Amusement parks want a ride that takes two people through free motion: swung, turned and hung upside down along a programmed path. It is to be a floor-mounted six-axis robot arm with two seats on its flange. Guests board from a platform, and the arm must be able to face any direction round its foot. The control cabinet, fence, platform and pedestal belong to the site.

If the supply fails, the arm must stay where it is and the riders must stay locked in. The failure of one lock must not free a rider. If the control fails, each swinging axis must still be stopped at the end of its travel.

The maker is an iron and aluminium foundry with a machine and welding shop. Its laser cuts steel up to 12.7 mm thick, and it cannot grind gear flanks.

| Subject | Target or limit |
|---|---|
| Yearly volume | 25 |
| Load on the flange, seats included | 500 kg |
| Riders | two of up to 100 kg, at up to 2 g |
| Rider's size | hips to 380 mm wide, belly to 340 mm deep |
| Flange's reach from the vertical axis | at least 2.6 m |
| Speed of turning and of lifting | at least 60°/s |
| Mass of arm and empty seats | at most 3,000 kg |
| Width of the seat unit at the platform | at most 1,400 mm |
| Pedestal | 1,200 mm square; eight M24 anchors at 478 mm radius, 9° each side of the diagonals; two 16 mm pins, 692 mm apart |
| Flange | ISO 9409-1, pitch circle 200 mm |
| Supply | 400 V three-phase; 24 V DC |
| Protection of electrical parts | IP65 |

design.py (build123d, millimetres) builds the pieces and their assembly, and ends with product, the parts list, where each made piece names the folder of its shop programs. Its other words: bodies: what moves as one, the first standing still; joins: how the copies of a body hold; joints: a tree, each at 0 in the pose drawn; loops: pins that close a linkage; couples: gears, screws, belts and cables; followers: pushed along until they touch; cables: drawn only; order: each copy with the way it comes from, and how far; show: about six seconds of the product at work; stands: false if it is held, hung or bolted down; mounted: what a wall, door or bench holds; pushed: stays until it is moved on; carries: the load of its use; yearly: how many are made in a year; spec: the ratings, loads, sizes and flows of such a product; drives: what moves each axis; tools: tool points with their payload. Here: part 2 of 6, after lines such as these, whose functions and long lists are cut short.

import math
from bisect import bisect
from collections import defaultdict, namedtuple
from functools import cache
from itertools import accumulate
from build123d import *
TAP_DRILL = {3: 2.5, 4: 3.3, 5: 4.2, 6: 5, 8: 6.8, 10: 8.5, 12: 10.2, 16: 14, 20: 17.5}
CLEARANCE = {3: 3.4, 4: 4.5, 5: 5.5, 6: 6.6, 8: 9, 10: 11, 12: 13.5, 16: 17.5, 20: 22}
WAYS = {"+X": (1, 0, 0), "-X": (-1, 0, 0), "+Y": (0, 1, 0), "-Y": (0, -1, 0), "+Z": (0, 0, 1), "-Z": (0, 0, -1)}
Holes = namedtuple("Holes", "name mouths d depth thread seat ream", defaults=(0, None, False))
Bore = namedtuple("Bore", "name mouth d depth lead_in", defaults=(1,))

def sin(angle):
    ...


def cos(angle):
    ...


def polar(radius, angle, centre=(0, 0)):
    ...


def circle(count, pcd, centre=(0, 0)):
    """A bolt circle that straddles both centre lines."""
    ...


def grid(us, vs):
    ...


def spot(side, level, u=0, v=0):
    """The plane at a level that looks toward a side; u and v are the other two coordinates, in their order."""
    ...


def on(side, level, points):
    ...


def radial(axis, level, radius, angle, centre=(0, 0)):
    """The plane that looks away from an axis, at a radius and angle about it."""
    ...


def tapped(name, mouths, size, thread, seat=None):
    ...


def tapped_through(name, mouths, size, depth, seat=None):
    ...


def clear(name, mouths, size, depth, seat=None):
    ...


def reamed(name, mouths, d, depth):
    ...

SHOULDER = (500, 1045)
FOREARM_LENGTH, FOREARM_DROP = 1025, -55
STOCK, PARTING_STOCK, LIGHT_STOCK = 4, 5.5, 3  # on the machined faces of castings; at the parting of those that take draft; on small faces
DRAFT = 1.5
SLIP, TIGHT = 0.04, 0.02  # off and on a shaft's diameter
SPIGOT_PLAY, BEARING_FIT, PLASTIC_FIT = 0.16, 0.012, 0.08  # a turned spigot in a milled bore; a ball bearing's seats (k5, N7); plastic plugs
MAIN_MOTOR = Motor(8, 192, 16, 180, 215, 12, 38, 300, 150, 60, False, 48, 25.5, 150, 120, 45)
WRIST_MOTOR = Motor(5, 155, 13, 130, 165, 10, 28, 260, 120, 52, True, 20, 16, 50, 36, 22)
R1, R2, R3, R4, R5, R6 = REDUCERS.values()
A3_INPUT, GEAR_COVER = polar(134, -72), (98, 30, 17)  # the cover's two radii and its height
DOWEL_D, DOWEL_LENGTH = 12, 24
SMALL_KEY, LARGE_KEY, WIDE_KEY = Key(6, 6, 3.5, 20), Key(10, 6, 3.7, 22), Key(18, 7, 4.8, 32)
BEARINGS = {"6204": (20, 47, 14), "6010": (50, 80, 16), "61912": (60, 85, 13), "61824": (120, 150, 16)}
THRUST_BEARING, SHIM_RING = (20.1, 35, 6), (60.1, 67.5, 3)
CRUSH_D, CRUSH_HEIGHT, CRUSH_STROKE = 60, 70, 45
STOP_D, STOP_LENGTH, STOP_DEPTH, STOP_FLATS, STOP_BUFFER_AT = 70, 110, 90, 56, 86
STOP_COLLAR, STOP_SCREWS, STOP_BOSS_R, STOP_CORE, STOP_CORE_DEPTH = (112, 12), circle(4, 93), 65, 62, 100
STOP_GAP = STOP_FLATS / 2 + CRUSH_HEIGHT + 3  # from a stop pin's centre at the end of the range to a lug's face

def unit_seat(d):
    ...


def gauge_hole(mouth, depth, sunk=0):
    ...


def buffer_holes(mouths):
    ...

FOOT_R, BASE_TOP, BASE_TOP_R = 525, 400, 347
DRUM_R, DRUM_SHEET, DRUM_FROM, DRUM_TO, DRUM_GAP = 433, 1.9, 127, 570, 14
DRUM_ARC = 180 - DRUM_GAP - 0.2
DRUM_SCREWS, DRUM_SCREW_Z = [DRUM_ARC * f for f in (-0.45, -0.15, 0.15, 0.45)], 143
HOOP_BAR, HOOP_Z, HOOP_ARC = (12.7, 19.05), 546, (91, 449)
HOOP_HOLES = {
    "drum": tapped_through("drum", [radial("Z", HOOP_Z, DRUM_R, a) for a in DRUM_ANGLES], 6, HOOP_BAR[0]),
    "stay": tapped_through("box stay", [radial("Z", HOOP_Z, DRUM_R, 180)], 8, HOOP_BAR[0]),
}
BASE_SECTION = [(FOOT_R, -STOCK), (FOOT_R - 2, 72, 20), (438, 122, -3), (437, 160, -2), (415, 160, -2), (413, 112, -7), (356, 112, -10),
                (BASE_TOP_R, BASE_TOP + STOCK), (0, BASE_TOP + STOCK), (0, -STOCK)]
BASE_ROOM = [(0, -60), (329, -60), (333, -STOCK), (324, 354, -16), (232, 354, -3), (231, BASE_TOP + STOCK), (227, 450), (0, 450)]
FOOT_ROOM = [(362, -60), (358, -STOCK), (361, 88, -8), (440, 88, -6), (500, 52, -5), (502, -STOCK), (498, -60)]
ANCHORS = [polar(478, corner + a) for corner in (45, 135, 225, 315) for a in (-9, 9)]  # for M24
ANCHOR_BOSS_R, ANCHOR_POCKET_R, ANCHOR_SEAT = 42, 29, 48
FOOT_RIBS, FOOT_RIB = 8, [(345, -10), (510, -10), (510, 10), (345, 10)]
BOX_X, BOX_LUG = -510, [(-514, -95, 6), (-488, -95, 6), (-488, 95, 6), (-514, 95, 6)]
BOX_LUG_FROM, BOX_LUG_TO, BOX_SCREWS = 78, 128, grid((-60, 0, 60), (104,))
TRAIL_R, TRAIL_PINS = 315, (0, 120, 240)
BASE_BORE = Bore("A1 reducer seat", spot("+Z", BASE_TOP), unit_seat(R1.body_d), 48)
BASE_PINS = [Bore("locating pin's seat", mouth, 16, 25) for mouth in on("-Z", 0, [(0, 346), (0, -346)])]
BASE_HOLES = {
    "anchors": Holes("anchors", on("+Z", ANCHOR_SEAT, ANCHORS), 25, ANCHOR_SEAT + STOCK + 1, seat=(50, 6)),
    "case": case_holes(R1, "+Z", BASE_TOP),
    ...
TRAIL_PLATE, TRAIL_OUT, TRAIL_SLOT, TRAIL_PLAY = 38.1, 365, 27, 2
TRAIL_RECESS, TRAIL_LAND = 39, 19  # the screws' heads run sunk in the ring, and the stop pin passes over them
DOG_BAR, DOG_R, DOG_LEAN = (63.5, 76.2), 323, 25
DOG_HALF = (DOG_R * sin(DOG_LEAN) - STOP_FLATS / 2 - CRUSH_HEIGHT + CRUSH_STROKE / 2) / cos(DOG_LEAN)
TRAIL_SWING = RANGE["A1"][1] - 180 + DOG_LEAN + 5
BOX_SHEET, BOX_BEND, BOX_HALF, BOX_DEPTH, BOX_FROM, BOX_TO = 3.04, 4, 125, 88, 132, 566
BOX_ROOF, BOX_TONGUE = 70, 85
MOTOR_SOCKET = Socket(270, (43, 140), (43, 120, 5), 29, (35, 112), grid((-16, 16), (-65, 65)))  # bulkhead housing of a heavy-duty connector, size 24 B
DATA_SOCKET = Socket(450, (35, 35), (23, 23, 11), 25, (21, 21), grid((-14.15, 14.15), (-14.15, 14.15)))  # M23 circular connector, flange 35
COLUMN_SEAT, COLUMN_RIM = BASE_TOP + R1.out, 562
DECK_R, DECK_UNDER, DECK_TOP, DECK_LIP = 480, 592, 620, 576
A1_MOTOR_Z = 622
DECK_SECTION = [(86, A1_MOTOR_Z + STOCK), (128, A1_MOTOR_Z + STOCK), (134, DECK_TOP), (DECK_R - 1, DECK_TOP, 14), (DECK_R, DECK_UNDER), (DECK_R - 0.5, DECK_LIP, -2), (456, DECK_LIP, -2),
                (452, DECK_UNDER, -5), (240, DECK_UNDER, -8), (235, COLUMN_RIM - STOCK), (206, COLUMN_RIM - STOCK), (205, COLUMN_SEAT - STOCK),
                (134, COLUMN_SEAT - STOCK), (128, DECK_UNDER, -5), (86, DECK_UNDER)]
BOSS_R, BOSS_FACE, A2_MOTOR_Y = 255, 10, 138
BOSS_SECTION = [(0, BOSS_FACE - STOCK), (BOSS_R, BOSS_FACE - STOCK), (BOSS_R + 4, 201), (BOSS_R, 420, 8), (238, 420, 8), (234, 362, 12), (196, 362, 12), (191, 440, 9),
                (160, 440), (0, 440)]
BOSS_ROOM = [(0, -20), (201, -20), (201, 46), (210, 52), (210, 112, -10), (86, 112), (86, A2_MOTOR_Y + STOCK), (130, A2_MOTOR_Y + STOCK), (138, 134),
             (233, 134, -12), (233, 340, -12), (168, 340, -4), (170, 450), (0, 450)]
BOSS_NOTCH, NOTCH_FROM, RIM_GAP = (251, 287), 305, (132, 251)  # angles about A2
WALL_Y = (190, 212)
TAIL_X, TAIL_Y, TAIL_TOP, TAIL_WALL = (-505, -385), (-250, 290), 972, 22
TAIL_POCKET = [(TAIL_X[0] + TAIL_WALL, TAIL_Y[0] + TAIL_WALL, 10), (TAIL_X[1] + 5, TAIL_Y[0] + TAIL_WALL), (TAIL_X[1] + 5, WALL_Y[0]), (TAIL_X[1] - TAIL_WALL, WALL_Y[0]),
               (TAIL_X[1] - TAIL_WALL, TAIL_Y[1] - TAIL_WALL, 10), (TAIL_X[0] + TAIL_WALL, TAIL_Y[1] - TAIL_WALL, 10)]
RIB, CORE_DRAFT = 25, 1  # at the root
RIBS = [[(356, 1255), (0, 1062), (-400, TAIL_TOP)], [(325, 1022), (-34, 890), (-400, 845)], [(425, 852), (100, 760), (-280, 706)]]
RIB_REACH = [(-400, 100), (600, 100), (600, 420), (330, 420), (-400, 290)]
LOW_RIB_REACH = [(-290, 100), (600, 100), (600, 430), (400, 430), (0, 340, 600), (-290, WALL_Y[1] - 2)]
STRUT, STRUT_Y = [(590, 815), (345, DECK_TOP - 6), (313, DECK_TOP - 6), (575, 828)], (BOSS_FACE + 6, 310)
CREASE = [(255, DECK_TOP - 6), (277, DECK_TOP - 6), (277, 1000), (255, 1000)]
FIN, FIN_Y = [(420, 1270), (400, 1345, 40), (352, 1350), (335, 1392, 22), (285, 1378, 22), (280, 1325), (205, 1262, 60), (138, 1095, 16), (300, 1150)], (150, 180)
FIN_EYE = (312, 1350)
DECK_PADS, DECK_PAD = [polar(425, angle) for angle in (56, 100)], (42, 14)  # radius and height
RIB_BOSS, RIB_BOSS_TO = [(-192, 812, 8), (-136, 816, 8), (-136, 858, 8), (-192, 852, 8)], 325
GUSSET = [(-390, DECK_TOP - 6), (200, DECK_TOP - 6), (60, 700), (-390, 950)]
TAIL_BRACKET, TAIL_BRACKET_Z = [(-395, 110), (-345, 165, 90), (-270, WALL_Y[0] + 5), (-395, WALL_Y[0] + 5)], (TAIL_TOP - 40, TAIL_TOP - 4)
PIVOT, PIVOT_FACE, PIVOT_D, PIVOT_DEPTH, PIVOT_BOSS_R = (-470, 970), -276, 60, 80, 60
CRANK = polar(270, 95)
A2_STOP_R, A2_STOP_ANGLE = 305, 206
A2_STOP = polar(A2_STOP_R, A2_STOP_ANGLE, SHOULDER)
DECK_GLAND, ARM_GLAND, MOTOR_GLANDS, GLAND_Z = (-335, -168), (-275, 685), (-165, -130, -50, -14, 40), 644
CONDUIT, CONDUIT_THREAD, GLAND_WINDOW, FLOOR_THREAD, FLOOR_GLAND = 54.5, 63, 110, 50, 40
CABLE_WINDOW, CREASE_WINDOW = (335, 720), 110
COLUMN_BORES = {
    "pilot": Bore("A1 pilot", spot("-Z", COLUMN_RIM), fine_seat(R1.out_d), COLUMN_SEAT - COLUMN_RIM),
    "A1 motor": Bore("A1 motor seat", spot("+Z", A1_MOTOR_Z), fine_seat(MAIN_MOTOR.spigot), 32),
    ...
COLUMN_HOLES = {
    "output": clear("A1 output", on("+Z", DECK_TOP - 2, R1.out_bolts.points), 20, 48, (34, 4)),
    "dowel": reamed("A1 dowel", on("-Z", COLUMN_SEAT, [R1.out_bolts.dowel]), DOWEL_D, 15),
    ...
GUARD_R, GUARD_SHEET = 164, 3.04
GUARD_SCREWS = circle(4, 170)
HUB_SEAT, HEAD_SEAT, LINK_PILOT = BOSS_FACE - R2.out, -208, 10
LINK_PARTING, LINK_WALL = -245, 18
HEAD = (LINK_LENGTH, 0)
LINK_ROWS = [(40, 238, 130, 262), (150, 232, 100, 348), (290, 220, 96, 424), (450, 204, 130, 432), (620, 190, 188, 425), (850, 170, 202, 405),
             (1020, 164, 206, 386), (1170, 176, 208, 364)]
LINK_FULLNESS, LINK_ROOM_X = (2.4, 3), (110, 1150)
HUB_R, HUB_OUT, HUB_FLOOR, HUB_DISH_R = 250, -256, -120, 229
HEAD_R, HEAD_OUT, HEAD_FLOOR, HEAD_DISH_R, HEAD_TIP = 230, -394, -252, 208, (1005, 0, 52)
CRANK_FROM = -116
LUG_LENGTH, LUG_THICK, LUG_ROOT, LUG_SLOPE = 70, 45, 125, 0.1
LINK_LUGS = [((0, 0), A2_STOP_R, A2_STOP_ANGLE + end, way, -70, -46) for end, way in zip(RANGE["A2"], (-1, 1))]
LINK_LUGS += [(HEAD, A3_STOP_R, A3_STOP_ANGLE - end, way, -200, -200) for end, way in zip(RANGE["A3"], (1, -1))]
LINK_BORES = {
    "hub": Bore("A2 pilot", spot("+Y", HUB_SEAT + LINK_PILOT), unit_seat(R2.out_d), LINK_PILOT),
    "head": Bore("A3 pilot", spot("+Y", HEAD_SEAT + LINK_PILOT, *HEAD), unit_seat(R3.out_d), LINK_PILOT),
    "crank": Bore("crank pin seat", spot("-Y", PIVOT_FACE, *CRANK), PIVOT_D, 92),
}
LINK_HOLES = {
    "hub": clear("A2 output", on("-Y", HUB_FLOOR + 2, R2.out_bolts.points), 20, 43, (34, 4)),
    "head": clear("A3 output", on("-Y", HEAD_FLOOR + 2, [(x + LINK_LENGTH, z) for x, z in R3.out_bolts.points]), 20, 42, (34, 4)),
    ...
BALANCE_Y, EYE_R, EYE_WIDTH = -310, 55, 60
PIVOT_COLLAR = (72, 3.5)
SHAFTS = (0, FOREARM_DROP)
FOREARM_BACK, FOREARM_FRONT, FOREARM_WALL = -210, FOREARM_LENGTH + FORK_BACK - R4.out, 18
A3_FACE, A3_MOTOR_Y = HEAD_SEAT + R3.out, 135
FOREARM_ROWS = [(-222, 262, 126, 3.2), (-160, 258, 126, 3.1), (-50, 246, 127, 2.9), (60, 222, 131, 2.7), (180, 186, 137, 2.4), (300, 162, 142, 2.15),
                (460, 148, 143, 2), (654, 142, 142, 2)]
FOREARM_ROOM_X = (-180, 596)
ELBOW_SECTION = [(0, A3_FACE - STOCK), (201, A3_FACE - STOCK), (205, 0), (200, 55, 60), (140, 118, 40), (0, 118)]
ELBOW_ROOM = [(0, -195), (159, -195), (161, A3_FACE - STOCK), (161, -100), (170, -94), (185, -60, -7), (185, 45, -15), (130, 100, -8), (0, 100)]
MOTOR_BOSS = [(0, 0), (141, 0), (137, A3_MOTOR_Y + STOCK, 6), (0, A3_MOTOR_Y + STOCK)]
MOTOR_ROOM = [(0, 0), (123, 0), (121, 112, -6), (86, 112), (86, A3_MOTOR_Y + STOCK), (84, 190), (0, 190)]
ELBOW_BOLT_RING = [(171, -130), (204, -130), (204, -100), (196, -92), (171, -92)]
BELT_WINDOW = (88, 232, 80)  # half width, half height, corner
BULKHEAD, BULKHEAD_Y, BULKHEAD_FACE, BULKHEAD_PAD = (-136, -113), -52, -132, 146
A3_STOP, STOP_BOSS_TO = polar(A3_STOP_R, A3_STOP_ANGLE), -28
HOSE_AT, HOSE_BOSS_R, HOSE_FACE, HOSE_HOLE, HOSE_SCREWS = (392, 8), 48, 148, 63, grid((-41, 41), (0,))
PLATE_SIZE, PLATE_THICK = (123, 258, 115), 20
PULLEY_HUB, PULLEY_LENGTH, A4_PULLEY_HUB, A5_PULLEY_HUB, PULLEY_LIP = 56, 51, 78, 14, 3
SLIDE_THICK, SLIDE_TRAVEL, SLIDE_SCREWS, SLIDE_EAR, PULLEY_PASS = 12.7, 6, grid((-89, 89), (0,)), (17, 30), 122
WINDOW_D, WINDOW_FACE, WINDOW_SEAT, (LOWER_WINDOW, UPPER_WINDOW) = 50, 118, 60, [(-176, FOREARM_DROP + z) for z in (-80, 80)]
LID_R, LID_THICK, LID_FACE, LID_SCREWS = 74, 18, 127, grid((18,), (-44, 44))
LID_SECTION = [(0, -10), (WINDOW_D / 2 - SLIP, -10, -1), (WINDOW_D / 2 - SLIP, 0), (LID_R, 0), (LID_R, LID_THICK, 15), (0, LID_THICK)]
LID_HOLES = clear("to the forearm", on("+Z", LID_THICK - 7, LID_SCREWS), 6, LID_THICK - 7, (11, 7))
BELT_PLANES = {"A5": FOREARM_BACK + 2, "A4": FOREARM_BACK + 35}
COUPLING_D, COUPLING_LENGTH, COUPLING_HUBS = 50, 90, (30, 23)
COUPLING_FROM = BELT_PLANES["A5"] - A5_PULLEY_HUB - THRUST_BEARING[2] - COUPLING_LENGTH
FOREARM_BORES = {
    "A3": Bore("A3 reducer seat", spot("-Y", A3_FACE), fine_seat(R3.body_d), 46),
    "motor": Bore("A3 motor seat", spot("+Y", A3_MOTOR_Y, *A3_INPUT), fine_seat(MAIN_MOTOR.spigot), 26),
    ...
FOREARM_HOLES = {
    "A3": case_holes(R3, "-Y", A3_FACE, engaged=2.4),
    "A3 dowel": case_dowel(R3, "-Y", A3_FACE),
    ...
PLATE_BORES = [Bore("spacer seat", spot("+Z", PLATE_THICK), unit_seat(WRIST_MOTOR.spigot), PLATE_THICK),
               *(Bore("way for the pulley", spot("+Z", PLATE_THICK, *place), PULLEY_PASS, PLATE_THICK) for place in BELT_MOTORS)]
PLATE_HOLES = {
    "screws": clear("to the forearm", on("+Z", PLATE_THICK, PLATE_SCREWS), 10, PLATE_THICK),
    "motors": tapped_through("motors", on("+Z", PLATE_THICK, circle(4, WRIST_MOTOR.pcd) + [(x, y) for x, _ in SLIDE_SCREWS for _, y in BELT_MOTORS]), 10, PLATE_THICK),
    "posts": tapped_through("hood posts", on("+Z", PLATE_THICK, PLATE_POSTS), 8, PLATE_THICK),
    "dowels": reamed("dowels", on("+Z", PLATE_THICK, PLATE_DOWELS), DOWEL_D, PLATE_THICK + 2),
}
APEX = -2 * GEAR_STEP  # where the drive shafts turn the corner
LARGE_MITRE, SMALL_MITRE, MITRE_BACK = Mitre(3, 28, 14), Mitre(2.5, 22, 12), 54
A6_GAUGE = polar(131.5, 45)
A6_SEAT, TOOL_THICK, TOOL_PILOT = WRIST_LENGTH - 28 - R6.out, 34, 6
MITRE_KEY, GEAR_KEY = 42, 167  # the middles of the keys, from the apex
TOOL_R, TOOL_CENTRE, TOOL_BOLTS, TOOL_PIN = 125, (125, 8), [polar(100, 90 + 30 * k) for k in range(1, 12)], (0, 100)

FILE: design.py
TOOL_SECTION = [(30, TOOL_PILOT - TOOL_THICK, -1), (unit_seat(R6.out_d) / 2, TOOL_PILOT - TOOL_THICK), (unit_seat(R6.out_d) / 2, -TOOL_THICK, -1), (TOOL_R, -TOOL_THICK, -1), (TOOL_R, 0, -1),
                (TOOL_CENTRE[0] / 2, 0, -1), (TOOL_CENTRE[0] / 2, -TOOL_CENTRE[1]), (30, -TOOL_CENTRE[1], -1)]
TOOL_HOLES = {
    "output": clear("A6 output", on("+Z", -11, R6.out_bolts.points), 10, 17, (17.5, 11)),
    "tool": tapped_through("gondola", on("+Z", 0, TOOL_BOLTS), 12, TOOL_THICK),
    "pin": reamed("locating pin", on("+Z", 0, [TOOL_PIN]), DOWEL_D, 15),
    "dowel": reamed("A6 dowel", on("+Z", 0, [R6.out_bolts.dowel]), DOWEL_D, 30),
}
# the three shafts in the forearm, along its x: stock, wall, ends, ground diameter and lengths, bores for the needle bearings (P7), key and its middles
DriveShaft = namedtuple("DriveShaft", "d wall start end ground seats bores key keys")
APEX_X, SHAFT_LEAD = FOREARM_LENGTH + APEX, 1
TUBE_GEAR_WEB, TUBE_GEAR_END, MITRE_LIP = (MITRE_BACK + THRUST_BEARING[2], MITRE_BACK + THRUST_BEARING[2] + 4), 90, 25  # from the apex
A6_INPUT_END = MITRE_LIP + 1  # its keyed bevel gear slides on and an end screw clamps it, so no press force goes through the reducer
STEADY_DEPTH = 150  # a third needle bearing at the bottom of the A5 tube's rear bore keeps the A6 shaft from whirling
A4_TUBE = DriveShaft(63.5, 9.525, BELT_PLANES["A4"], FOREARM_FRONT - 6, 60 + BEARING_FIT, (BULKHEAD_FACE + BEARINGS["61912"][2] - BELT_PLANES["A4"], 72), (47.955, 20, 0),
                     WIDE_KEY, (BELT_PLANES["A4"] + 22, FOREARM_FRONT - 35))
A5_TUBE = DriveShaft(41.275, 7.94, BELT_PLANES["A5"] - A5_PULLEY_HUB + PULLEY_LIP, APEX_X - TUBE_GEAR_WEB[1], 38, (74, 56), (25.97, STEADY_DEPTH, 20), LARGE_KEY, (BELT_PLANES["A5"] + 10, APEX_X - 77))
A6_SHAFT = DriveShaft(20.637, 0, COUPLING_FROM + COUPLING_LENGTH - COUPLING_HUBS[1], APEX_X - MITRE_LIP, 20, (0, 0), None, SMALL_KEY, (COUPLING_FROM + COUPLING_LENGTH - 11, APEX_X - MITRE_KEY))

# ---------------------------------------------------------------- gondola: x forward from the flange, z toward the riders' heads
# sized for riders of 100 kg at 2 g: 2 kN on a seat; on a restraint 700 N m at every swing and 1200 N m at most, which either of its two locks holds alone
# shut, it leaves 680 for the shoulders' height, 260 for the belly and 110 for the thighs; on its last tooth 730, 380 and 195; the hips have 430
FLANGE_PLATE, FLANGE_PLATE_SIZE, FLANGE_PLATE_HOLE = 19.05, (130, 193, 20), 100
BEAM, BEAM_WALL, BEAM_CORNER, BEAM_LENGTH, BEAM_Z = 76.2, 3.2, 8, 1128, (-155, 155, 490)
FRAME_FRONT = FLANGE_PLATE + BEAM
SEAT_Y, RIB_PLATE, RIB_Y = 310, 9.53, 248  # a seat's middle, and from there to a rib's outer face
SEAT_BOLTS, BEAM_SLEEVE = (-90, 90), (15.875, 3.2)  # the backrest's screws clamp through sleeves in the beams
# a deep channel behind each seat ties the three beams together
BRACKET_SHEET, BRACKET_BEND, BRACKET_HALF, BRACKET_BACK, BRACKET_WEB, BRACKET_FEET = 3.04, 4, 72, -75, (-135, 465), (-190, 525)
BRACKET_WINDOWS, BRACKET_WINDOW, BRACKET_EYES, BRACKET_EYE = (-30, 165, 360), (34, 62, 24), (0, 322), 50
# a seat is drawn from the plane of its rim, which rises toward the knees: x along it, z above it
RIM_CORNER, RIM_RISE = (91, -63), 18
SHELL_WALL, SHELL_DRAFT, SHELL_PLAY = 5, 4, 0.5
BUCKET_HALF, BUCKET_EDGE, BUCKET_ENDS, BUCKET_HEEL, BUCKET_NOSE, NOSE_LEAN = 262, 72, (42, 625), 85, 165, 14
FLOOR_START, FLOOR_FALL = (50, -108), 12
BUCKET_LIP = [(420, 0), (505, 0, 120), (575, -58, 30), (700, -58)]  # the side walls fall away to the lip under the knees
CUSHION_TOP, CUSHION_EDGE, CUSHION_PARTING = -44, 14, -62
CUSHION_OUTLINE, CUSHION_KEEL, KEEL_TAPER, KEEL_END = ((60, 600), (-249, 249), 84), ((72, 595), (-245, 245), 150), 42, 372
HORN, HORN_HALF, HORN_EDGE = [(325, -60), (535, -60), (485, 38, 48), (385, 38, 48)], 40, 34
# each bucket lies on a hoop of tube and is clamped to it by two strips under its cushion; the front strip carries a fin that stands in the horn
SEAT_HOOP, SEAT_HOOP_BEND, SEAT_HOOP_LEG, SEAT_HOOP_AT = 44.45, 105, 408, (105, 345)
STRIP, FIN_FOOT, FIN_TOP, FIN_HEIGHT = (13, 104, 6), 26, (0, 56), 185
BUMPER_D, BUMPER_LENGTH, BUMPER_AT, BUMPER_EYE = 100, 180, (335, -108), 30  # they land on the boarding platform
BACK_OUTLINE, BACK_DEPTH, BACK_EDGE = [(-38, -203, 70), (565, -233, 90), (565, 233, 90), (-38, 203, 70)], 46, 24
BACK_PAD, BACK_PAD_EDGE, BACK_DISH = 100, 34, (330, 64)  # the dish's radius, and its lowest level
BOLSTER, BOLSTER_HALF, BOLSTER_EDGE, TONGUE = [(46, 0), (492, 0), (462, 136, 55), (215, 126, 200), (106, 186, 32)], 27, 22, (410, 6, 92)
HEADREST = [(97, 590, 30), (158, 590, 30), (188, 760, 200), (180, 840, 45), (-20, 840, 70), (-20, 695, 36), (97, 695, 16)]
HEADREST_HALF, HEADREST_EDGE, HEAD_STAY = 96, 26, (38, 790, 20)  # the stay's half width, top and corner
HINGE = (FLANGE_PLATE + BEAM / 2, 650)
HINGE_D, HINGE_SQUARE, HINGE_SHOULDER, HINGE_BOLTS, HINGE_BEARING = 50.8, 35, 272.5, (-60, 60), 24
# the square tubes of restraints and seat hoops are drawn without their corner radii
RESTRAINT_TUBE, RESTRAINT_WALL, RESTRAINT_HALF, RESTRAINT_OPEN, RESTRAINT_FROM = 38.1, 3.2, 155, 90, 31
# a straight, then a bend's radius and angle: over the shoulder, out from the chest and in again; then the last straight and the radius at the lap
RESTRAINT_BENDS, RESTRAINT_LAP = [(150, 150, 80), (58, 80, -22), (58, 80, 32)], (114, 80)
# each leg lies between two cheeks, which are welded along its sides and round the shaft; the tube's end takes no weld
CHEEK_PLATE, CHEEK_OUTLINE = 6.35, [(0, 0, 38), (100, 0, 15)]
# the yoke from the side, and half of it from the front: down its outer edge, and up the opening for the head
YOKE_SIDE = [(120, 34, 38), (336, 34, 180), (375, -180, 60), (424, -252, 120), (424, -570), (360, -570), (360, -278, 60), (303, -203, 120), (272, -44, 112), (120, -44, 38)]
YOKE_OUTER, YOKE_INNER, YOKE_EDGE = [(218, 60), (218, -300, 500), (188, -528, 115)], [(46, -385, 42), (104, -215, 250), (104, 60)], 24
HANDLE_D, HANDLE_SPAN, HANDLE_HEIGHT, HANDLE_BEND = 14, 100, 72, 22
HANDLE_FEET = on("-Z", 0, grid((-HANDLE_SPAN / 2, HANDLE_SPAN / 2), (0,)))
LOCK_PLATE, LOCK_HUB_R, LEVER_R, LEVER_ANGLE, SQUARE_PLAY = 12.7, 40, 90, -45, 0.16
# the gas spring locks at any angle; the bolt stands at 90 degrees and drops in at three places, and beyond 15 degrees open the plain rim holds it back
RATCHET_TIP, RATCHET_STEP, RATCHET_LAND, RATCHET_RIM = 100, 7.5, 1.2, (-8, 99)
RATCHET_TEETH = [90 - k * RATCHET_STEP for k in range(3)]
RATCHET_ROOT, RAMP_TOP = (88, 0, 2.5), polar(RATCHET_TIP, RATCHET_STEP - RATCHET_LAND)  # the rounded corner between a gap's flank and ramp, and the ramp's other end
# the rim stands proud of the hub on both sides, so one sector serves either seat
RATCHET_WIDE, RATCHET_WAIST, HUB_RECESS, HUB_FILLET = 25, 10, 110, 2.3
RATCHET_PROUD = (RATCHET_WIDE - LOCK_PLATE) / 2
HUB_FACES = [spot("+Z", LOCK_PLATE), spot("-Z", 0)]
ACTUATOR_SIZE, ACTUATOR_FROM, ACTUATOR_STROKE, ACTUATOR_SCREWS = (50, 56, 84), 108, 8, grid((-15, 15), (120, 176))
# the bolt is as wide as the rim; its nose has a square end, a flank along its stroke and a back at 45 degrees
BOLT_CORE, BOLT_THICK, BOLT_PLAY = (140, 170), 16, 0.1
NOSE_TIP, NOSE_END, NOSE_FILLET = 94, 3, 4
SPRING_FOOT, SPRING_EYE, SPRING_EYE_R, SPRING_PIN = (98, 283), 14, 18, 20
SPRING_Y = HINGE_SHOULDER + LOCK_PLATE + SPRING_EYE / 2 + 0.2
# the second channel: a sensor that sees the spring lever only while the restraint is within its teeth
SENSOR_AT, SENSOR_D, SENSOR_GAP, SENSOR_TAIL = polar(68, LEVER_ANGLE - 5, HINGE), 12, 2, 26
RIB_BACK, RIB_FRONT, RIB_TOP, RIB_BOTTOM = 20, 130, 790, -217
# behind the locking spring's foot pin a flat bar stands on each outer rib, from beam to beam
STIFFENER_BAR, STIFFENER_LENGTH = (9.525, 38.1), BEAM_Z[2] - BEAM_Z[1] - BEAM
# the inner ribs are the sides of a case round both ratchets, which a bent cover in two halves closes
CASE_X, CASE_Z, CASE_SHEET, CASE_BEND, CASE_LIP, CASE_SEAM = (-52, 166), (545, 850), 1.9, 10, 3, 1
CASE_HALF, CASE_SCREWS = SEAT_Y - RIB_Y + RIB_PLATE, (580, 810)
CASE_TAPS = tapped("lock cover", [Plane((x, z, RIB_PLATE / 2), (0, 0, 1), (way, 0, 0)) for x, way in zip(CASE_X, (-1, 1)) for z in CASE_SCREWS], 5, 12)
OUTER_WINDOWS = [[(45, 335, 12), (100, 335, 12), (100, 428, 12), (45, 428, 12)], [(40, 735, 10), (80, 735, 10), (80, 770, 10), (40, 770, 10)], [(45, -95, 12), (80, -95, 12), (80, 95, 12), (45, 95, 12)]]
# each inner rib has a deep fin behind the beams, and an arm under the seat
RIB_FIN = [(-135, 540, 40), (-135, 335, 50), (RIB_BACK, 215, 10)]
INNER_WINDOWS = [[(-108, 345, 14), (40, 232, 14), (103, 232, 14), (103, 426, 14), (-108, 426, 14)], [(-108, 452, 12), (-8, 452, 12), (-8, 514, 12), (-108, 514, 12)], OUTER_WINDOWS[-1]]
ARM_WINDOW = [(150, -14, 12), (150, -78, 12), (285, -112, 12), (300, -62, 12), (300, -14, 12)]
FLANGE_PLATE_HOLES = {
    "screws": clear("to the tool flange", on("+Z", FLANGE_PLATE, TOOL_BOLTS), 12, FLANGE_PLATE),
    "pin": reamed("locating pin", on("-Z", 0, [TOOL_PIN]), DOWEL_D, FLANGE_PLATE + 2),
    "gauge": gauge_hole(spot("+Z", FLANGE_PLATE, *A6_GAUGE), FLANGE_PLATE + 1),
}
FLANGE_PLATE_BORE = Bore("centring recess", spot("-Z", 0), TOOL_CENTRE[0], TOOL_CENTRE[1] + 0.5)
CENTRING_SECTION = [(52, -8, -0.5), ((TOOL_CENTRE[0] - SPIGOT_PLAY) / 2, -8, -1), ((TOOL_CENTRE[0] - SPIGOT_PLAY) / 2, 8, -1), (52, 8, -0.5)]
BEAM_HOLES = Holes("sleeves", on("+X", BEAM / 2, [(s * SEAT_Y + y, 0) for s in (-1, 1) for y in SEAT_BOLTS]), 16, BEAM + 1)
LEVER_HOLE = reamed("lever pin", [spot("+Z", LOCK_PLATE, *polar(LEVER_R, LEVER_ANGLE))], SPRING_PIN, LOCK_PLATE + 2)
HINGE_END = HINGE_SHOULDER + LOCK_PLATE - 0.5

HINGE_TAPS = [tapped("end screw", [spot(side, way * HINGE_END)], 8, 18) for side, way in (("+Y", 1), ("-Y", -1))]
STRIP_TAPS = tapped_through("seat screws", on("+Z", RIB_PLATE, grid((0,), SEAT_BOLTS)), 8, RIB_PLATE)
SEAT_SCREWS = grid(SEAT_HOOP_AT, [SEAT_Y + y for y in SEAT_BOLTS])
SEAT_HOOP_HOLES = [clear("seat screws", on("+Z", SEAT_HOOP / 2, SEAT_SCREWS), 8, BEAM_WALL), Holes("way for their heads", on("-Z", -SEAT_HOOP / 2, SEAT_SCREWS), 16, BEAM_WALL + 1)]

# ---------------------------------------------------------------- small turned pieces
STOP_SECTION = [(0, -STOP_DEPTH), (STOP_D / 2, -STOP_DEPTH, -1), (STOP_D / 2, 0), (STOP_COLLAR[0] / 2, 0, -1), (STOP_COLLAR[0] / 2, STOP_COLLAR[1], -1), (STOP_D / 2, STOP_COLLAR[1], 3),
                (STOP_D / 2, STOP_LENGTH, -1), (0, STOP_LENGTH)]
STOP_HOLES = {
    "screws": clear("screws", on("+Z", STOP_COLLAR[1], STOP_SCREWS), 8, STOP_COLLAR[1]),
    "buffers": buffer_holes([spot(side, way * STOP_FLATS / 2, 0, STOP_BUFFER_AT) for side, way in (("+X", 1), ("-X", -1))]),
}
PIVOT_END = PIVOT_FACE - BALANCE_Y + EYE_WIDTH / 2 + 0.5
PIVOT_SECTION = [(0, -PIVOT_DEPTH), (PIVOT_D / 2 + 0.035, -PIVOT_DEPTH, -1), (PIVOT_D / 2 + 0.035, 0), (PIVOT_COLLAR[0] / 2, 0), (PIVOT_COLLAR[0] / 2, PIVOT_COLLAR[1]),
                 (PIVOT_D / 2 - 0.04, PIVOT_COLLAR[1]), (PIVOT_D / 2 - 0.04, PIVOT_END, -1), (0, PIVOT_END)]
PIVOT_TAP = tapped("end screw", [spot("+Z", PIVOT_END)], 16, 28)
PIVOT_WASHER, GEAR_WASHER, HINGE_WASHER = (80, 16, 7.94), (30, 8, 3.04), (54, 8, 3.04)  # diameter, screw, thickness
# the locking spring's two pins bear 18 kN at most; z = 0 is the inner side of its eyes
EYE_SEAT, EYE_JOURNAL, FOOT_COLLAR = HINGE_SHOULDER + LOCK_PLATE, SPRING_EYE + 0.4, 50
FOOT_BEVEL = 5  # for the weld round the collar
JOURNAL_SECTION = [(SPRING_PIN / 2 - SLIP, 0), (SPRING_PIN / 2 - SLIP, EYE_JOURNAL, -0.5), (0, EYE_JOURNAL)]
FOOT_PIN_SECTION = [(0, RIB_Y - EYE_SEAT - 8), (SPRING_PIN / 2, RIB_Y - EYE_SEAT - 8, -1), (SPRING_PIN / 2, RIB_Y - EYE_SEAT), (FOOT_COLLAR / 2, RIB_Y - EYE_SEAT, -FOOT_BEVEL),
                    (FOOT_COLLAR / 2, 0, -1), *JOURNAL_SECTION]
LEVER_PIN_SECTION = [(0, -LOCK_PLATE - 1.5), (13, -LOCK_PLATE - 1.5, -0.3), (13, -LOCK_PLATE), (SPRING_PIN / 2 + 0.025, -LOCK_PLATE), (SPRING_PIN / 2 + 0.025, -0.5), *JOURNAL_SECTION]
JOURNAL_TAP = tapped("end screw", [spot("+Z", EYE_JOURNAL)], 8, 16)


# ---------------------------------------------------------------- sketching
def outline(corners):
    """The lines and arcs round a list of corners, each as (start, end, a point between or None)."""
    turns = []
    for k, corner in enumerate(corners):
        here, size = Vector(corner[:2]), corner[2] if len(corner) > 2 else 0
        back, ahead = ((Vector(corners[i % len(corners)][:2]) - here).normalized() for i in (k - 1, k + 1))
        half = back.get_angle(ahead) / 2
        leg = size * cos(half) / sin(half) if size > 0 else -size
        between = here + (back + ahead).normalized() * (size / sin(half) - size) if size > 0 else None
        turns.append((here + back * leg, here + ahead * leg, between))
    sides = [(a[1], b[0], None) for a, b in zip(turns, turns[1:] + turns[:1])]
    return [s for pair in zip(turns, sides) for s in pair if (s[0] - s[1]).length > 1e-6]


def sketch(segments):
    return Face(Wire([Edge.make_three_point_arc(a, between, b) if between else Edge.make_line(a, b) for a, b, between in segments]))


def polygon(corners):
    return sketch(outline(corners))


def wrap(circles, grow=0):
    """The face inside a band laid round circles (u, v, radius), listed anticlockwise."""
    normals = [math.degrees(math.atan2(b[1] - a[1], b[0] - a[0]) - math.acos((a[2] - b[2]) / math.dist(a[:2], b[:2]))) for a, b in zip(circles, circles[1:] + circles[:1])]
    segments = []
    for k, (this, following) in enumerate(zip(circles, circles[1:] + circles[:1])):
        start, end = normals[k - 1], normals[k - 1] + (normals[k] - normals[k - 1]) % 360
        segments += [tuple(polar(this[2] + grow, a, this) for a in (start, end, (start + end) / 2)),
                     (polar(this[2] + grow, end, this), polar(following[2] + grow, end, following), None)]
    return sketch(segments)


def disc(radius, centre=(0, 0)):
    return Face(Wire.make_circle(radius, Plane((*centre, 0))))


def box_corners(us, vs, radius=0):
    return [(us[0], vs[0], radius), (us[1], vs[0], radius), (us[1], vs[1], radius), (us[0], vs[1], radius)]


def oblong(half_u, half_v, radius=0):
    return polygon(box_corners((-half_u, half_u), (-half_v, half_v), radius))


def sector(radii, angles, centre=(0, 0)):
    (a, b), middle = angles, sum(angles) / 2
    inner, outer = ([polar(r, t, centre) for t in (a, b, middle)] for r in radii)
    return sketch([(inner[0], outer[0], None), outer, (outer[1], inner[1], None), (inner[1], inner[0], inner[2])])


# ---------------------------------------------------------------- features, for use inside BuildPart
def prism(face, axis, start, end, taper=0, mode=Mode.ADD):
    """Extrudes a sketch along X, Y or Z between two levels, narrowing by the taper."""
    plane = {"X": Plane.YZ.offset(start), "Y": Plane.XZ.offset(-start), "Z": Plane.XY.offset(start)}[axis]
    way, face = Vector(WAYS["+" + axis]) * math.copysign(1, end - start), plane * face
    return extrude(face if face.normal_at().dot(way) > 0 else -face, abs(end - start), way, taper=taper, mode=mode)


def drafted(face, axis, start, parting, end, mode=Mode.ADD):
    """A prism that narrows both ways from the parting."""
    halves = [prism(face, axis, parting, level, DRAFT, Mode.PRIVATE) for level in (start, end)]
    add(halves[0] + halves[1], mode=mode)


def turn(corners, at=Plane.XY, mode=Mode.ADD):
    """Revolves a half section of (radius, height) corners about a plane's normal."""
    return revolve(Plane(at.origin, at.x_dir, -at.y_dir) * polygon(corners), Axis(at.origin, at.z_dir), mode=mode)


def ring(bore, d, start, end, at=Plane.XY, mode=Mode.ADD):
    return turn([(bore / 2, start), (d / 2, start), (d / 2, end), (bore / 2, end)], at, mode)


def hole_shape(holes):
    core = TAP_DRILL[holes.d] / 2 if holes.thread else holes.d / 2
    mouth = [(0, holes.seat[1]), (holes.seat[0] / 2, holes.seat[1]), (holes.seat[0] / 2, 0)] if holes.seat else [(0, 0)]
    thread = [(holes.d / 2, -holes.thread), (core, -holes.thread)] if holes.thread else []
    floor = [(0, -holes.depth)] if holes.d > 25 else [(core / 2, -holes.depth), (0, -holes.depth - 0.3 * core)] if holes.ream else [(0, -holes.depth - 0.6 * core)]
    return Solid.revolve(Plane.XZ * polygon([*mouth, (holes.d / 2, 0), *thread, (core, -holes.depth), *floor]), 360, Axis.Z)


def drill(*patterns):
    add([mouth.location * tool for holes in patterns for tool in [hole_shape(holes)] for mouth in holes.mouths], mode=Mode.SUBTRACT)


def bore(*bores):
    for seat in bores:
        r, c = seat.d / 2, seat.lead_in
        turn([(0, 0), (r + c, 0), (r, -c), (r, -seat.depth), (0, -seat.depth)], seat.mouth, Mode.SUBTRACT)


def face_off(plane, d, height=3 * STOCK):
    """Machines a round pad down to a plane."""
    ring(0, d, 0, height, plane, Mode.SUBTRACT)


def key_face(key):
    return wrap([(0, (key.width - key.length) / 2, key.width / 2), (0, (key.length - key.width) / 2, key.width / 2)])


def keyseat(key, d, middle):
    prism(Pos(0, middle) * key_face(key), "X", d / 2 - key.seat, d, mode=Mode.SUBTRACT)


def key_top(key, d):
    return d / 2 - key.seat + key.height + 0.3


def keyway(key, d, start, end):
    prism(polygon(box_corners((0, key_top(key, d)), (-key.width / 2, key.width / 2))), "Z", start, end, mode=Mode.SUBTRACT)


def fitted_key(key, d, middle):
    """The key that a bought shaft comes with."""
    prism(Pos(0, middle) * key_face(key), "X", d / 2 - key.seat, d / 2 - key.seat + key.height)


def turned(corners, *patterns):
    with BuildPart() as piece:
        turn(corners)
        if patterns:
            drill(*patterns)
    return piece.part


# ---------------------------------------------------------------- sculpted bodies, lofted through rows
def section(x, y0, y1, z0, z1, n, mid, slope):
    """The outline across X at x: y0 to y1 wide at height mid, z0 to z1 high. n, above and below: 2 an ellipse, 3 full, 6 nearly square. Both halves lean in from mid by slope, the draft."""
    y, half, edges = (y0 + y1) / 2, (y1 - y0) / 2, []
    for high, power in zip((z1 - mid, z0 - mid), n):
        lean = min(slope * abs(high), 0.6 * half)
        turns = [k * math.pi / 400 for k in range(401)]
        rise = [abs(math.sin(t)) ** (2 / power) if 0 < k < 400 else 0 for k, t in enumerate(turns)]
        fine = [Vector(x, y + (half - lean * r) * math.copysign(abs(math.cos(t)) ** (2 / power), math.cos(t)), mid + high * r) for t, r in zip(turns, rise)]
        run = [0, *accumulate((b - a).length for a, b in zip(fine, fine[1:]))]
        spots = [(bisect(run, s := run[-1] * k / 12) - 1, s) for k in range(1, 12)]
        points = [fine[0], *(fine[i] + (fine[i + 1] - fine[i]) * ((s - run[i]) / (run[i + 1] - run[i])) for i, s in spots), fine[-1]]
        ways = [Vector(0, -lean, way * high).normalized() * (run[-1] / 12) for way in (1, -1)]
        edges.append(Edge.make_spline(points, ways, parameters=list(range(13)), scale=False))
    return Wire(edges)


def even(rows):
    """Rows at even steps, on curves that pass through the given ones and never overshoot them: a loft through uneven sections bulges."""
    flat = [(*r[:5], *(r[5] if isinstance(r[5], tuple) else (r[5], r[5])), r[6]) for r in rows]
    steps = [math.hypot(b[0] - a[0], max(abs(v - u) for u, v in zip(a[1:5], b[1:5]))) for a, b in zip(flat, flat[1:])]
    rates = [[(v - u) / h for u, v in zip(a, b)] for a, b, h in zip(flat, flat[1:], steps)]
    slopes = [rates[0], *([2 * p * q / (p + q) if p * q > 0 else 0 for p, q in zip(a, b)] for a, b in zip(rates, rates[1:])), rates[-1]]
    out, count = [], min(max(round(sum(steps) / 15), 20), 40)
    for i in range(count):
        s, k = i * sum(steps) / (count - 1), 0
        while k < len(steps) - 1 and s > steps[k]:
            s, k = s - steps[k], k + 1
        t, h = s / steps[k], steps[k]
        r = [(1 + 2 * t) * (1 - t) ** 2 * a + t * (1 - t) ** 2 * h * p + t * t * (3 - 2 * t) * b + t * t * (t - 1) * h * q for a, b, p, q in zip(flat[k], flat[k + 1], slopes[k], slopes[k + 1])]
        out.append((*r[:5], (r[5], r[6]), r[7]))
    return out


def laid(rows, wall):
    if wall:
        slope = lambda k, i: (rows[min(k + 1, len(rows) - 1)][i] - rows[max(k - 1, 0)][i]) / (rows[min(k + 1, len(rows) - 1)][0] - rows[max(k - 1, 0)][0])
        rows = [(r[0], *(r[i] + wall * math.hypot(1, slope(k, i)) * (1 if i % 2 else -1) for i in range(1, 5)), *r[5:]) for k, r in enumerate(rows)]
        rows = [(rows[0][0] - 1.0, *rows[0][1:]), *rows[1:-1], (rows[-1][0] + 1.0, *rows[-1][1:])]
    return even(rows)


def body(rows, wall=0.0, draft=DRAFT, at=Plane.XY):
    """A smooth solid along X through rows (x, y0, y1, z0, z1, n, mid), cut square at both ends. With wall: the room inside, which runs past the ends. at: where X, Y and Z lie."""
    rows = laid(rows, wall)
    near = [(rows[max(k - 1, 0)], rows[min(k + 1, len(rows) - 1)]) for k in range(len(rows))]
    steep = [min(math.hypot(1, max(abs(b[1] - a[1]), abs(b[2] - a[2])) / (b[0] - a[0])), 4) for a, b in near]
    return Solid.make_loft([at * section(*r, math.tan(math.radians(draft)) * s) for r, s in zip(rows, steep)])


# ---------------------------------------------------------------- base
@cache
def base_outer():
    with BuildPart() as outer:
        turn(BASE_SECTION)
        prism(polygon(BOX_LUG), "Z", 60, BOX_LUG_TO, DRAFT)
        for anchor in ANCHORS:
            prism(disc(ANCHOR_POCKET_R + 2, anchor), "Z", 125, ANCHOR_SEAT + STOCK, DRAFT, Mode.SUBTRACT)
    return outer.part


@cache
def base_cores():
    """The room under the reducer, and the pockets between the foot's ribs."""
    with BuildPart() as foot_room:
        turn(FOOT_ROOM)
        for anchor in ANCHORS:
            prism(disc(ANCHOR_BOSS_R + 2, anchor), "Z", 90, -STOCK, DRAFT, Mode.SUBTRACT)
        for k in range(FOOT_RIBS):
            prism(Rot(0, 0, 360 * k / FOOT_RIBS) * polygon(FOOT_RIB), "Z", 95, -STOCK, DRAFT, Mode.SUBTRACT)
    return turned(BASE_ROOM), foot_room.part


def make_base():
    with BuildPart() as base:
        add(base_outer())
        add(base_cores(), mode=Mode.SUBTRACT)
        face_off(spot("-Z", 0), 2 * FOOT_R + 20)
        face_off(spot("+Z", BASE_TOP), 2 * BASE_TOP_R + 16)
        ring(2 * DRUM_R, 2 * DRUM_R + 30, DRUM_FROM - 1, DRUM_TO, mode=Mode.SUBTRACT)
        prism(polygon(box_corners((BOX_X - 20, BOX_X), (-120, 120))), "Z", BOX_LUG_FROM, DRUM_TO, mode=Mode.SUBTRACT)
        bore(BASE_BORE, *BASE_PINS)
        drill(*BASE_HOLES.values())
    return base.part


def make_drum_half():
    with BuildPart() as drum:
        prism(sector((DRUM_R, DRUM_R + DRUM_SHEET), (-DRUM_ARC / 2, DRUM_ARC / 2)), "Z", DRUM_FROM, DRUM_TO)
        drill(clear("screws", [radial("Z", z, DRUM_R + DRUM_SHEET + 1, a) for z, a in grid((DRUM_SCREW_Z, HOOP_Z), DRUM_SCREWS)], 6, 3))
    return drum.part


def make_drum_hoop():
    with BuildPart() as hoop:
        prism(sector((DRUM_R - HOOP_BAR[0], DRUM_R), HOOP_ARC), "Z", HOOP_Z - HOOP_BAR[1] / 2, HOOP_Z + HOOP_BAR[1] / 2)
        drill(*HOOP_HOLES.values())
    return hoop.part


def trail_slot(angle, width):
    with BuildSketch() as slot:
        SlotArc(Edge.make_three_point_arc(*(polar(TRAIL_R, angle + a) for a in (-TRAIL_SWING, 0, TRAIL_SWING))), width)
    return slot.face()


def make_trailing_ring():
    with BuildPart() as trail:
        ring(R1.flange_d + TRAIL_PLAY, 2 * TRAIL_OUT, 0, TRAIL_PLATE)
        for angle in TRAIL_PINS:
            prism(trail_slot(angle, TRAIL_SLOT), "Z", 0, TRAIL_PLATE, mode=Mode.SUBTRACT)
            prism(trail_slot(angle, TRAIL_RECESS), "Z", TRAIL_LAND, TRAIL_PLATE, mode=Mode.SUBTRACT)
    return trail.part


def make_stop_dog():
    side = [(x, DOG_HALF + x * sin(DOG_LEAN) / cos(DOG_LEAN)) for x in (DOG_BAR[0] / 2, -DOG_BAR[0] / 2)]
    with BuildPart() as dog:
        prism(polygon([*side, *((x, -y) for x, y in side[::-1])]), "Z", 0, DOG_BAR[1])
    return dog.part


def bent_strip(points, thickness, radius):
    """The section of a sheet that runs through points, with its thickness on the left."""
    ways = [math.degrees(math.atan2(b[1] - a[1], b[0] - a[0])) for a, b in zip(points, points[1:])]
    near, far = [], []
    for k, point in enumerate(points):
        before, after = ways[max(k - 1, 0)], ways[min(k, len(ways) - 1)]
        bend = (after - before + 180) % 360 - 180
        radii = (0, 0) if not bend else (radius + thickness, radius) if bend > 0 else (radius, radius + thickness)
        near.append((*point, radii[0]))
        far.append((*polar(thickness / cos(bend / 2), before + bend / 2 + 90, point), radii[1]))
    return polygon(near + far[::-1])


def socket_cutouts(socket):
    window = Pos(0, socket.z) * oblong(socket.window[0] / 2, socket.window[1] / 2, 4)
    return [window, *(disc(CLEARANCE[4] / 2, (y, z + socket.z)) for y, z in socket.screws)]


def box_cutouts():
    return [*socket_cutouts(MOTOR_SOCKET), *socket_cutouts(DATA_SOCKET), *(disc(CLEARANCE[8] / 2, p) for p in (*BOX_SCREWS, (0, HOOP_Z)))]


def make_connector_box():
    back, front, corner = BOX_X - BOX_SHEET, BOX_X + BOX_DEPTH, BOX_BEND + BOX_SHEET
    with BuildPart() as box:
        prism(bent_strip([(front, BOX_HALF), (back, BOX_HALF), (back, -BOX_HALF), (front, -BOX_HALF)], BOX_SHEET, BOX_BEND), "Z", BOX_FROM, BOX_TO - corner - 2)
        prism(bent_strip([(BOX_X + BOX_ROOF, BOX_TO), (back, BOX_TO), (back, BOX_FROM)], BOX_SHEET, BOX_BEND), "Y", corner + 2 - BOX_HALF, BOX_HALF - corner - 2)
        prism(polygon(box_corners((-BOX_TONGUE, BOX_TONGUE), (BOX_LUG_FROM + 8, BOX_FROM))), "X", back, BOX_X)
        for cutout in box_cutouts():
            prism(cutout, "X", back, BOX_X, mode=Mode.SUBTRACT)
    return box.part


# ---------------------------------------------------------------- column
def rib_face(points):
    lower = [(x, z - RIB) for x, z in points]
    return sketch([(points[0], points[2], points[1]), (points[2], lower[2], None), (lower[2], lower[0], lower[1]), (lower[0], points[0], None)])


@cache
def column_casting():
    shoulder, top_edge = spot("+Y", 0, *SHOULDER), RIBS[0]
    with BuildPart() as boss:
        turn(BOSS_SECTION, shoulder)
        prism(sector((200, BOSS_R + 10), RIM_GAP, SHOULDER), "Y", 363, 450, mode=Mode.SUBTRACT)
    with BuildPart() as ribs:
        for points in RIBS[:2]:
            prism(rib_face(points), "Y", WALL_Y[0], 440, CORE_DRAFT)
        prism(polygon(RIB_REACH), "Z", DECK_TOP, 1400, mode=Mode.INTERSECT)
    with BuildPart() as low_rib:
        prism(rib_face(RIBS[2]), "Y", WALL_Y[0], 440, CORE_DRAFT)
        prism(polygon(LOW_RIB_REACH), "Z", DECK_TOP, 1400, mode=Mode.INTERSECT)
    with BuildPart() as tail:
        prism(polygon(box_corners(TAIL_X, TAIL_Y, 30)), "Z", DECK_UNDER, TAIL_TOP + 2)
        fillet(tail.edges().group_by(Axis.Z)[-1], 24)
        prism(polygon([(TAIL_X[1] - 30, TAIL_Y[0]), (-300, TAIL_Y[0]), (-300, TAIL_Y[1]), (TAIL_X[1] - 30, TAIL_Y[1])]), "Z", DECK_UNDER, DECK_TOP)
        prism(polygon(TAIL_POCKET), "Z", DECK_TOP, TAIL_TOP - TAIL_WALL, mode=Mode.SUBTRACT)
    with BuildPart() as casting:
        turn(DECK_SECTION)
        drafted(disc(STOP_BOSS_R, (TRAIL_R, 0)), "Z", COLUMN_RIM - STOCK, DECK_UNDER, COLUMN_RIM + STOP_DEPTH + 6)
        for place in DECK_PADS:
            prism(disc(DECK_PAD[0], place), "Z", DECK_TOP - 2, DECK_TOP + DECK_PAD[1], 15)
        prism(polygon(RIB_BOSS), "Y", WALL_Y[0], RIB_BOSS_TO, CORE_DRAFT)
        under = [(x, z - RIB / 2) for x, z in top_edge]
        rest = [under[2], (under[2][0], DECK_TOP - 6), (STRUT[2][0] + 16, DECK_TOP - 6), (STRUT[3][0] + 6, STRUT[3][1] - 6), under[0]]
        prism(sketch([(under[0], under[2], under[1]), *((a, b, None) for a, b in zip(rest, rest[1:]))]), "Y", *WALL_Y)
        prism(polygon([(215, DECK_TOP - 6), *rest[2:4], (300, 960)]), "Y", STRUT_Y[0], STRUT_Y[0] + TAIL_WALL)
        prism(polygon(STRUT), "Y", *STRUT_Y)
        prism(polygon(CREASE), "Y", STRUT_Y[0], STRUT_Y[1] - 10)
        prism(polygon(FIN), "Y", *FIN_Y)
        prism(polygon(GUSSET), "Y", TAIL_Y[0], TAIL_Y[0] + TAIL_WALL)
        prism(polygon(TAIL_BRACKET), "Z", *TAIL_BRACKET_Z)
        add([boss.part, ribs.part, low_rib.part, tail.part])
        turn([(26, PIVOT_FACE - STOCK), (PIVOT_BOSS_R, PIVOT_FACE - STOCK), (PIVOT_BOSS_R, -186, 8), (26, -186)], spot("+Y", 0, *PIVOT))
        ring(0, 52, PIVOT_FACE - 10, -180, spot("+Y", 0, *PIVOT), Mode.SUBTRACT)
        prism(wrap([(*A2_STOP, STOP_BOSS_R), (*polar(BOSS_R - 20, A2_STOP_ANGLE, SHOULDER), STOP_BOSS_R + 5)]), "Y", BOSS_FACE - STOCK + 1, BOSS_FACE + STOP_DEPTH + 6, CORE_DRAFT)
        for name in ("A1 stop", "A2 stop"):
            ring(0, STOP_CORE, -STOP_CORE_DEPTH, STOCK + 1, COLUMN_BORES[name].mouth, Mode.SUBTRACT)
        turn(BOSS_ROOM, shoulder, Mode.SUBTRACT)
        prism(sector((150, BOSS_R + 15), BOSS_NOTCH, SHOULDER), "Y", NOTCH_FROM + 10, 450, mode=Mode.SUBTRACT)
        prism(disc(34, CABLE_WINDOW), "Y", 0, WALL_Y[1] + 1, mode=Mode.SUBTRACT)
        prism(disc(34, (CREASE_WINDOW, CABLE_WINDOW[1])), "X", CREASE[0][0] - 1, CREASE[1][0] + 1, mode=Mode.SUBTRACT)
        prism(disc(GLAND_WINDOW / 2, ARM_GLAND), "Y", TAIL_Y[0] - 1, TAIL_Y[0] + TAIL_WALL + 1, mode=Mode.SUBTRACT)
        prism(disc(13, FIN_EYE), "Y", FIN_Y[0] - 1, FIN_Y[1] + 1, mode=Mode.SUBTRACT)
    return casting.part


def make_column():
    with BuildPart() as column:
        add(column_casting())
        face_off(spot("-Z", COLUMN_RIM), 2 * (TRAIL_R + STOP_BOSS_R + 5))
        face_off(spot("+Z", A1_MOTOR_Z), 272)
        face_off(spot("-Y", BOSS_FACE, *SHOULDER), 2 * (A2_STOP_R + STOP_BOSS_R + 5))
        face_off(spot("+Y", A2_MOTOR_Y, *SHOULDER), 272)
        face_off(spot("-Y", PIVOT_FACE, *PIVOT), 2 * PIVOT_BOSS_R + 10)
        bore(*COLUMN_BORES.values())
        drill(*COLUMN_HOLES.values())
    return column.part


def make_motor_guard():
    with BuildPart() as guard:
        with BuildSketch():
            Circle(GUARD_R)
            Circle(MAIN_MOTOR.cap / 2 + 1, mode=Mode.SUBTRACT)
            with Locations(*GUARD_SCREWS):
                Circle(CLEARANCE[5] / 2, mode=Mode.SUBTRACT)
        extrude(amount=GUARD_SHEET)
    return guard.part


# ---------------------------------------------------------------- link arm
def link_rows():
    return [(x, -half, half, inner, outer, LINK_FULLNESS, -LINK_PARTING) for x, half, inner, outer in LINK_ROWS]


@cache
def crank_boss():
    """It stands into the hub's dish, so that the pin has its full wall all round."""
    with BuildPart() as boss:
        drafted(disc(PIVOT_BOSS_R + 3, CRANK), "Y", PIVOT_FACE - STOCK, LINK_PARTING, CRANK_FROM)
    return boss.part

@cache
def link_outer():
    hub_rim, head_rim = HUB_SEAT + LINK_PILOT + STOCK, HEAD_SEAT + LINK_PILOT + STOCK
    teardrop = wrap([(*HEAD, HEAD_R), HEAD_TIP])
    with BuildPart() as outer:
        add(body(link_rows(), at=Plane.XZ))
        turn([(0, HUB_SEAT + STOCK), (R2.out_d / 2 - 5, HUB_SEAT + STOCK), (R2.out_d / 2 - STOCK, hub_rim), (HUB_R - 4, hub_rim, -2), (HUB_R + 1, LINK_PARTING),
              (HUB_R, HUB_OUT, 7), (0, HUB_OUT)], spot("+Y", 0))
        prism(teardrop, "Y", LINK_PARTING, HEAD_OUT, DRAFT)
        turn([(0, HEAD_SEAT + STOCK), (R3.out_d / 2 - 5, HEAD_SEAT + STOCK), (R3.out_d / 2 - STOCK, head_rim), (HEAD_R - 1.5, head_rim, -2), (HEAD_R, LINK_PARTING),
              (0, LINK_PARTING)], spot("+Y", 0, *HEAD))
        add(crank_boss())
        for centre, radius, angle, way, root, nose in LINK_LUGS:
            face = STOP_GAP - (nose - CRUSH_D / 2 - LINK_PARTING) * sin(DRAFT) / cos(DRAFT)
            for inward, level in [(LUG_ROOT, root), (LUG_LENGTH / 2, nose)][:1 + (nose > root)]:
                tip, rear = radius + LUG_LENGTH / 2, STOP_GAP + LUG_THICK
                block = [(radius - inward, way * face, 9), (tip, way * face, 12), (tip, way * (rear - 8), 24), (radius - inward, way * (rear + LUG_SLOPE * inward), 9)]
                drafted(Pos(*centre) * Rot(0, 0, angle) * polygon(block), "Y", min(nose - CRUSH_D, HUB_OUT + 2), LINK_PARTING, level)
    return outer.part


@cache
def link_cores():
    """The hollow of the arm with its two dishes, and the crank's eye."""
    with BuildPart() as room:
        add(body(link_rows(), LINK_WALL, at=Plane.XZ))
        prism(oblong(600, 600), "X", *LINK_ROOM_X, mode=Mode.INTERSECT)
        turn([(0, HUB_FLOOR), (HUB_DISH_R, HUB_FLOOR, 25), (HUB_DISH_R + 2, LINK_PARTING), (HUB_DISH_R - 4, -470), (0, -470)], spot("+Y", 0))
        prism(wrap([(*HEAD, HEAD_DISH_R), (*HEAD_TIP[:2], HEAD_TIP[2] - 20)]), "Y", HEAD_FLOOR, -470, DRAFT)
        add(crank_boss(), mode=Mode.SUBTRACT)
    with BuildPart() as eye:
        drafted(disc(27, CRANK), "Y", PIVOT_FACE - 45, LINK_PARTING, CRANK_FROM + 45)
    return room.part, eye.part


def make_link_arm():
    with BuildPart() as link:
        add(link_outer())
        add(link_cores(), mode=Mode.SUBTRACT)
        face_off(LINK_BORES["hub"].mouth, 2 * HUB_R + 4, STOCK + 1)
        face_off(LINK_BORES["head"].mouth, 2 * HEAD_R + 4, STOCK + 1)
        face_off(LINK_BORES["crank"].mouth, 2 * PIVOT_BOSS_R + 14, STOCK + 1)
        bore(*LINK_BORES.values())
        drill(*LINK_HOLES.values())
    return link.part


# ---------------------------------------------------------------- forearm
FOREARM_PLANE = Plane.XZ.shift_origin((0, 0, FOREARM_DROP))


def centred_rows(rows):
    return [(x, -high, high, -wide, wide, n, 0) for x, high, wide, n in rows]


@cache
def forearm_outer():
    with BuildPart() as outer:
        add(body(centred_rows(FOREARM_ROWS), at=FOREARM_PLANE))
        turn(ELBOW_SECTION, spot("+Y", 0))
        turn(MOTOR_BOSS, spot("+Y", 0, *A3_INPUT))
        prism(disc(LID_R + 3, LOWER_WINDOW), "Y", 60, LID_FACE + STOCK, DRAFT)
        drafted(disc(STOP_BOSS_R + 3, A3_STOP), "Y", A3_FACE - STOCK, 0, 20)
        prism(disc(STOP_CORE / 2, A3_STOP), "Y", A3_FACE - STOCK, A3_FACE + STOP_DEPTH - 2, DRAFT, Mode.SUBTRACT)
        drafted(disc(HOSE_BOSS_R + STOCK, HOSE_AT), "Y", -HOSE_FACE - STOCK, 0, HOSE_FACE + STOCK)
        drafted(polygon(box_corners((FOREARM_BACK - PARTING_STOCK, FOREARM_FRONT + PARTING_STOCK), (-400, 400))), "Y", -200, 0, 200, Mode.INTERSECT)
    return outer.part


@cache
def forearm_core():
    with BuildPart() as bulkhead:
        prism(polygon(box_corners((BULKHEAD_Y, 200), (-400, 400))), "X", *BULKHEAD)
        ring(0, 77, BULKHEAD[0], BULKHEAD[1], spot("+X", 0, *SHAFTS), Mode.SUBTRACT)
    with BuildPart() as core:
        add(body(centred_rows(FOREARM_ROWS), FOREARM_WALL, at=FOREARM_PLANE))
        prism(oblong(400, 400), "X", *FOREARM_ROOM_X, mode=Mode.INTERSECT)
        turn(ELBOW_ROOM, spot("+Y", 0))
        turn(MOTOR_ROOM, spot("+Y", 0, *A3_INPUT))
        prism(Pos(*SHAFTS) * oblong(*BELT_WINDOW), "X", BULKHEAD[0], FOREARM_BACK - 70)
        ring(0, R4.body_d - 2 * STOCK, FOREARM_ROOM_X[1] - 20, FOREARM_FRONT + 80, spot("+X", 0, *SHAFTS))
        prism(disc(STOP_BOSS_R - 3, A3_STOP), "Y", A3_FACE, STOP_BOSS_TO, DRAFT, Mode.SUBTRACT)
        add(bulkhead.part, mode=Mode.SUBTRACT)
        turn(ELBOW_BOLT_RING, spot("+Y", 0), Mode.SUBTRACT)
    return core.part


def make_forearm():
    with BuildPart() as forearm:
        add(forearm_outer())
        add(forearm_core(), mode=Mode.SUBTRACT)
        face_off(spot("-X", FOREARM_BACK, *SHAFTS), 600)
        face_off(spot("+X", FOREARM_FRONT, *SHAFTS), 320)
        face_off(spot("-X", BULKHEAD_FACE, *SHAFTS), BULKHEAD_PAD, STOCK + 1)
        face_off(spot("-Y", A3_FACE), 410)
        face_off(FOREARM_BORES["stop"].mouth, 2 * STOP_BOSS_R + 6)
        face_off(FOREARM_BORES["motor"].mouth, 280)
        face_off(FOREARM_BORES["window"].mouth, 2 * LID_R + 6)
        for side, way in (("+Y", 1), ("-Y", -1)):
            face_off(spot(side, way * HOSE_FACE, *HOSE_AT), 2 * HOSE_BOSS_R + 6)
        bore(*FOREARM_BORES.values())
        drill(*FOREARM_HOLES.values())
    return forearm.part


def make_belt_lid():
    return turned(LID_SECTION, LID_HOLES)


def make_motor_plate():
    with BuildPart() as plate:
        prism(oblong(*PLATE_SIZE), "Z", 0, PLATE_THICK)
        bore(*PLATE_BORES)
        drill(*PLATE_HOLES.values())
    return plate.part


def slide_face(hole):
    corners, (left, right) = [(*point, 16) for point in circle(4, WRIST_MOTOR.pcd)], ((*point, SLIDE_EAR[0]) for point in SLIDE_SCREWS)
    with BuildSketch() as face:
        add(wrap([right, *corners[:2], left, *corners[2:]]))
        add(polygon(box_corners((left[0] - SLIDE_EAR[0], right[0] + SLIDE_EAR[0]), (0, SLIDE_EAR[1]))))
        for x, _ in SLIDE_SCREWS:
            add(Pos(x + math.copysign(SLIDE_EAR[0] / 2, x), 2 * SLIDE_EAR[1]) * oblong(SLIDE_EAR[0], SLIDE_EAR[1], 2), mode=Mode.SUBTRACT)
        Circle(hole / 2, mode=Mode.SUBTRACT)
        with Locations(*SLIDE_SCREWS):
            SlotCenterToCenter(2 * SLIDE_TRAVEL, CLEARANCE[10], rotation=90, mode=Mode.SUBTRACT)
    return face.face()
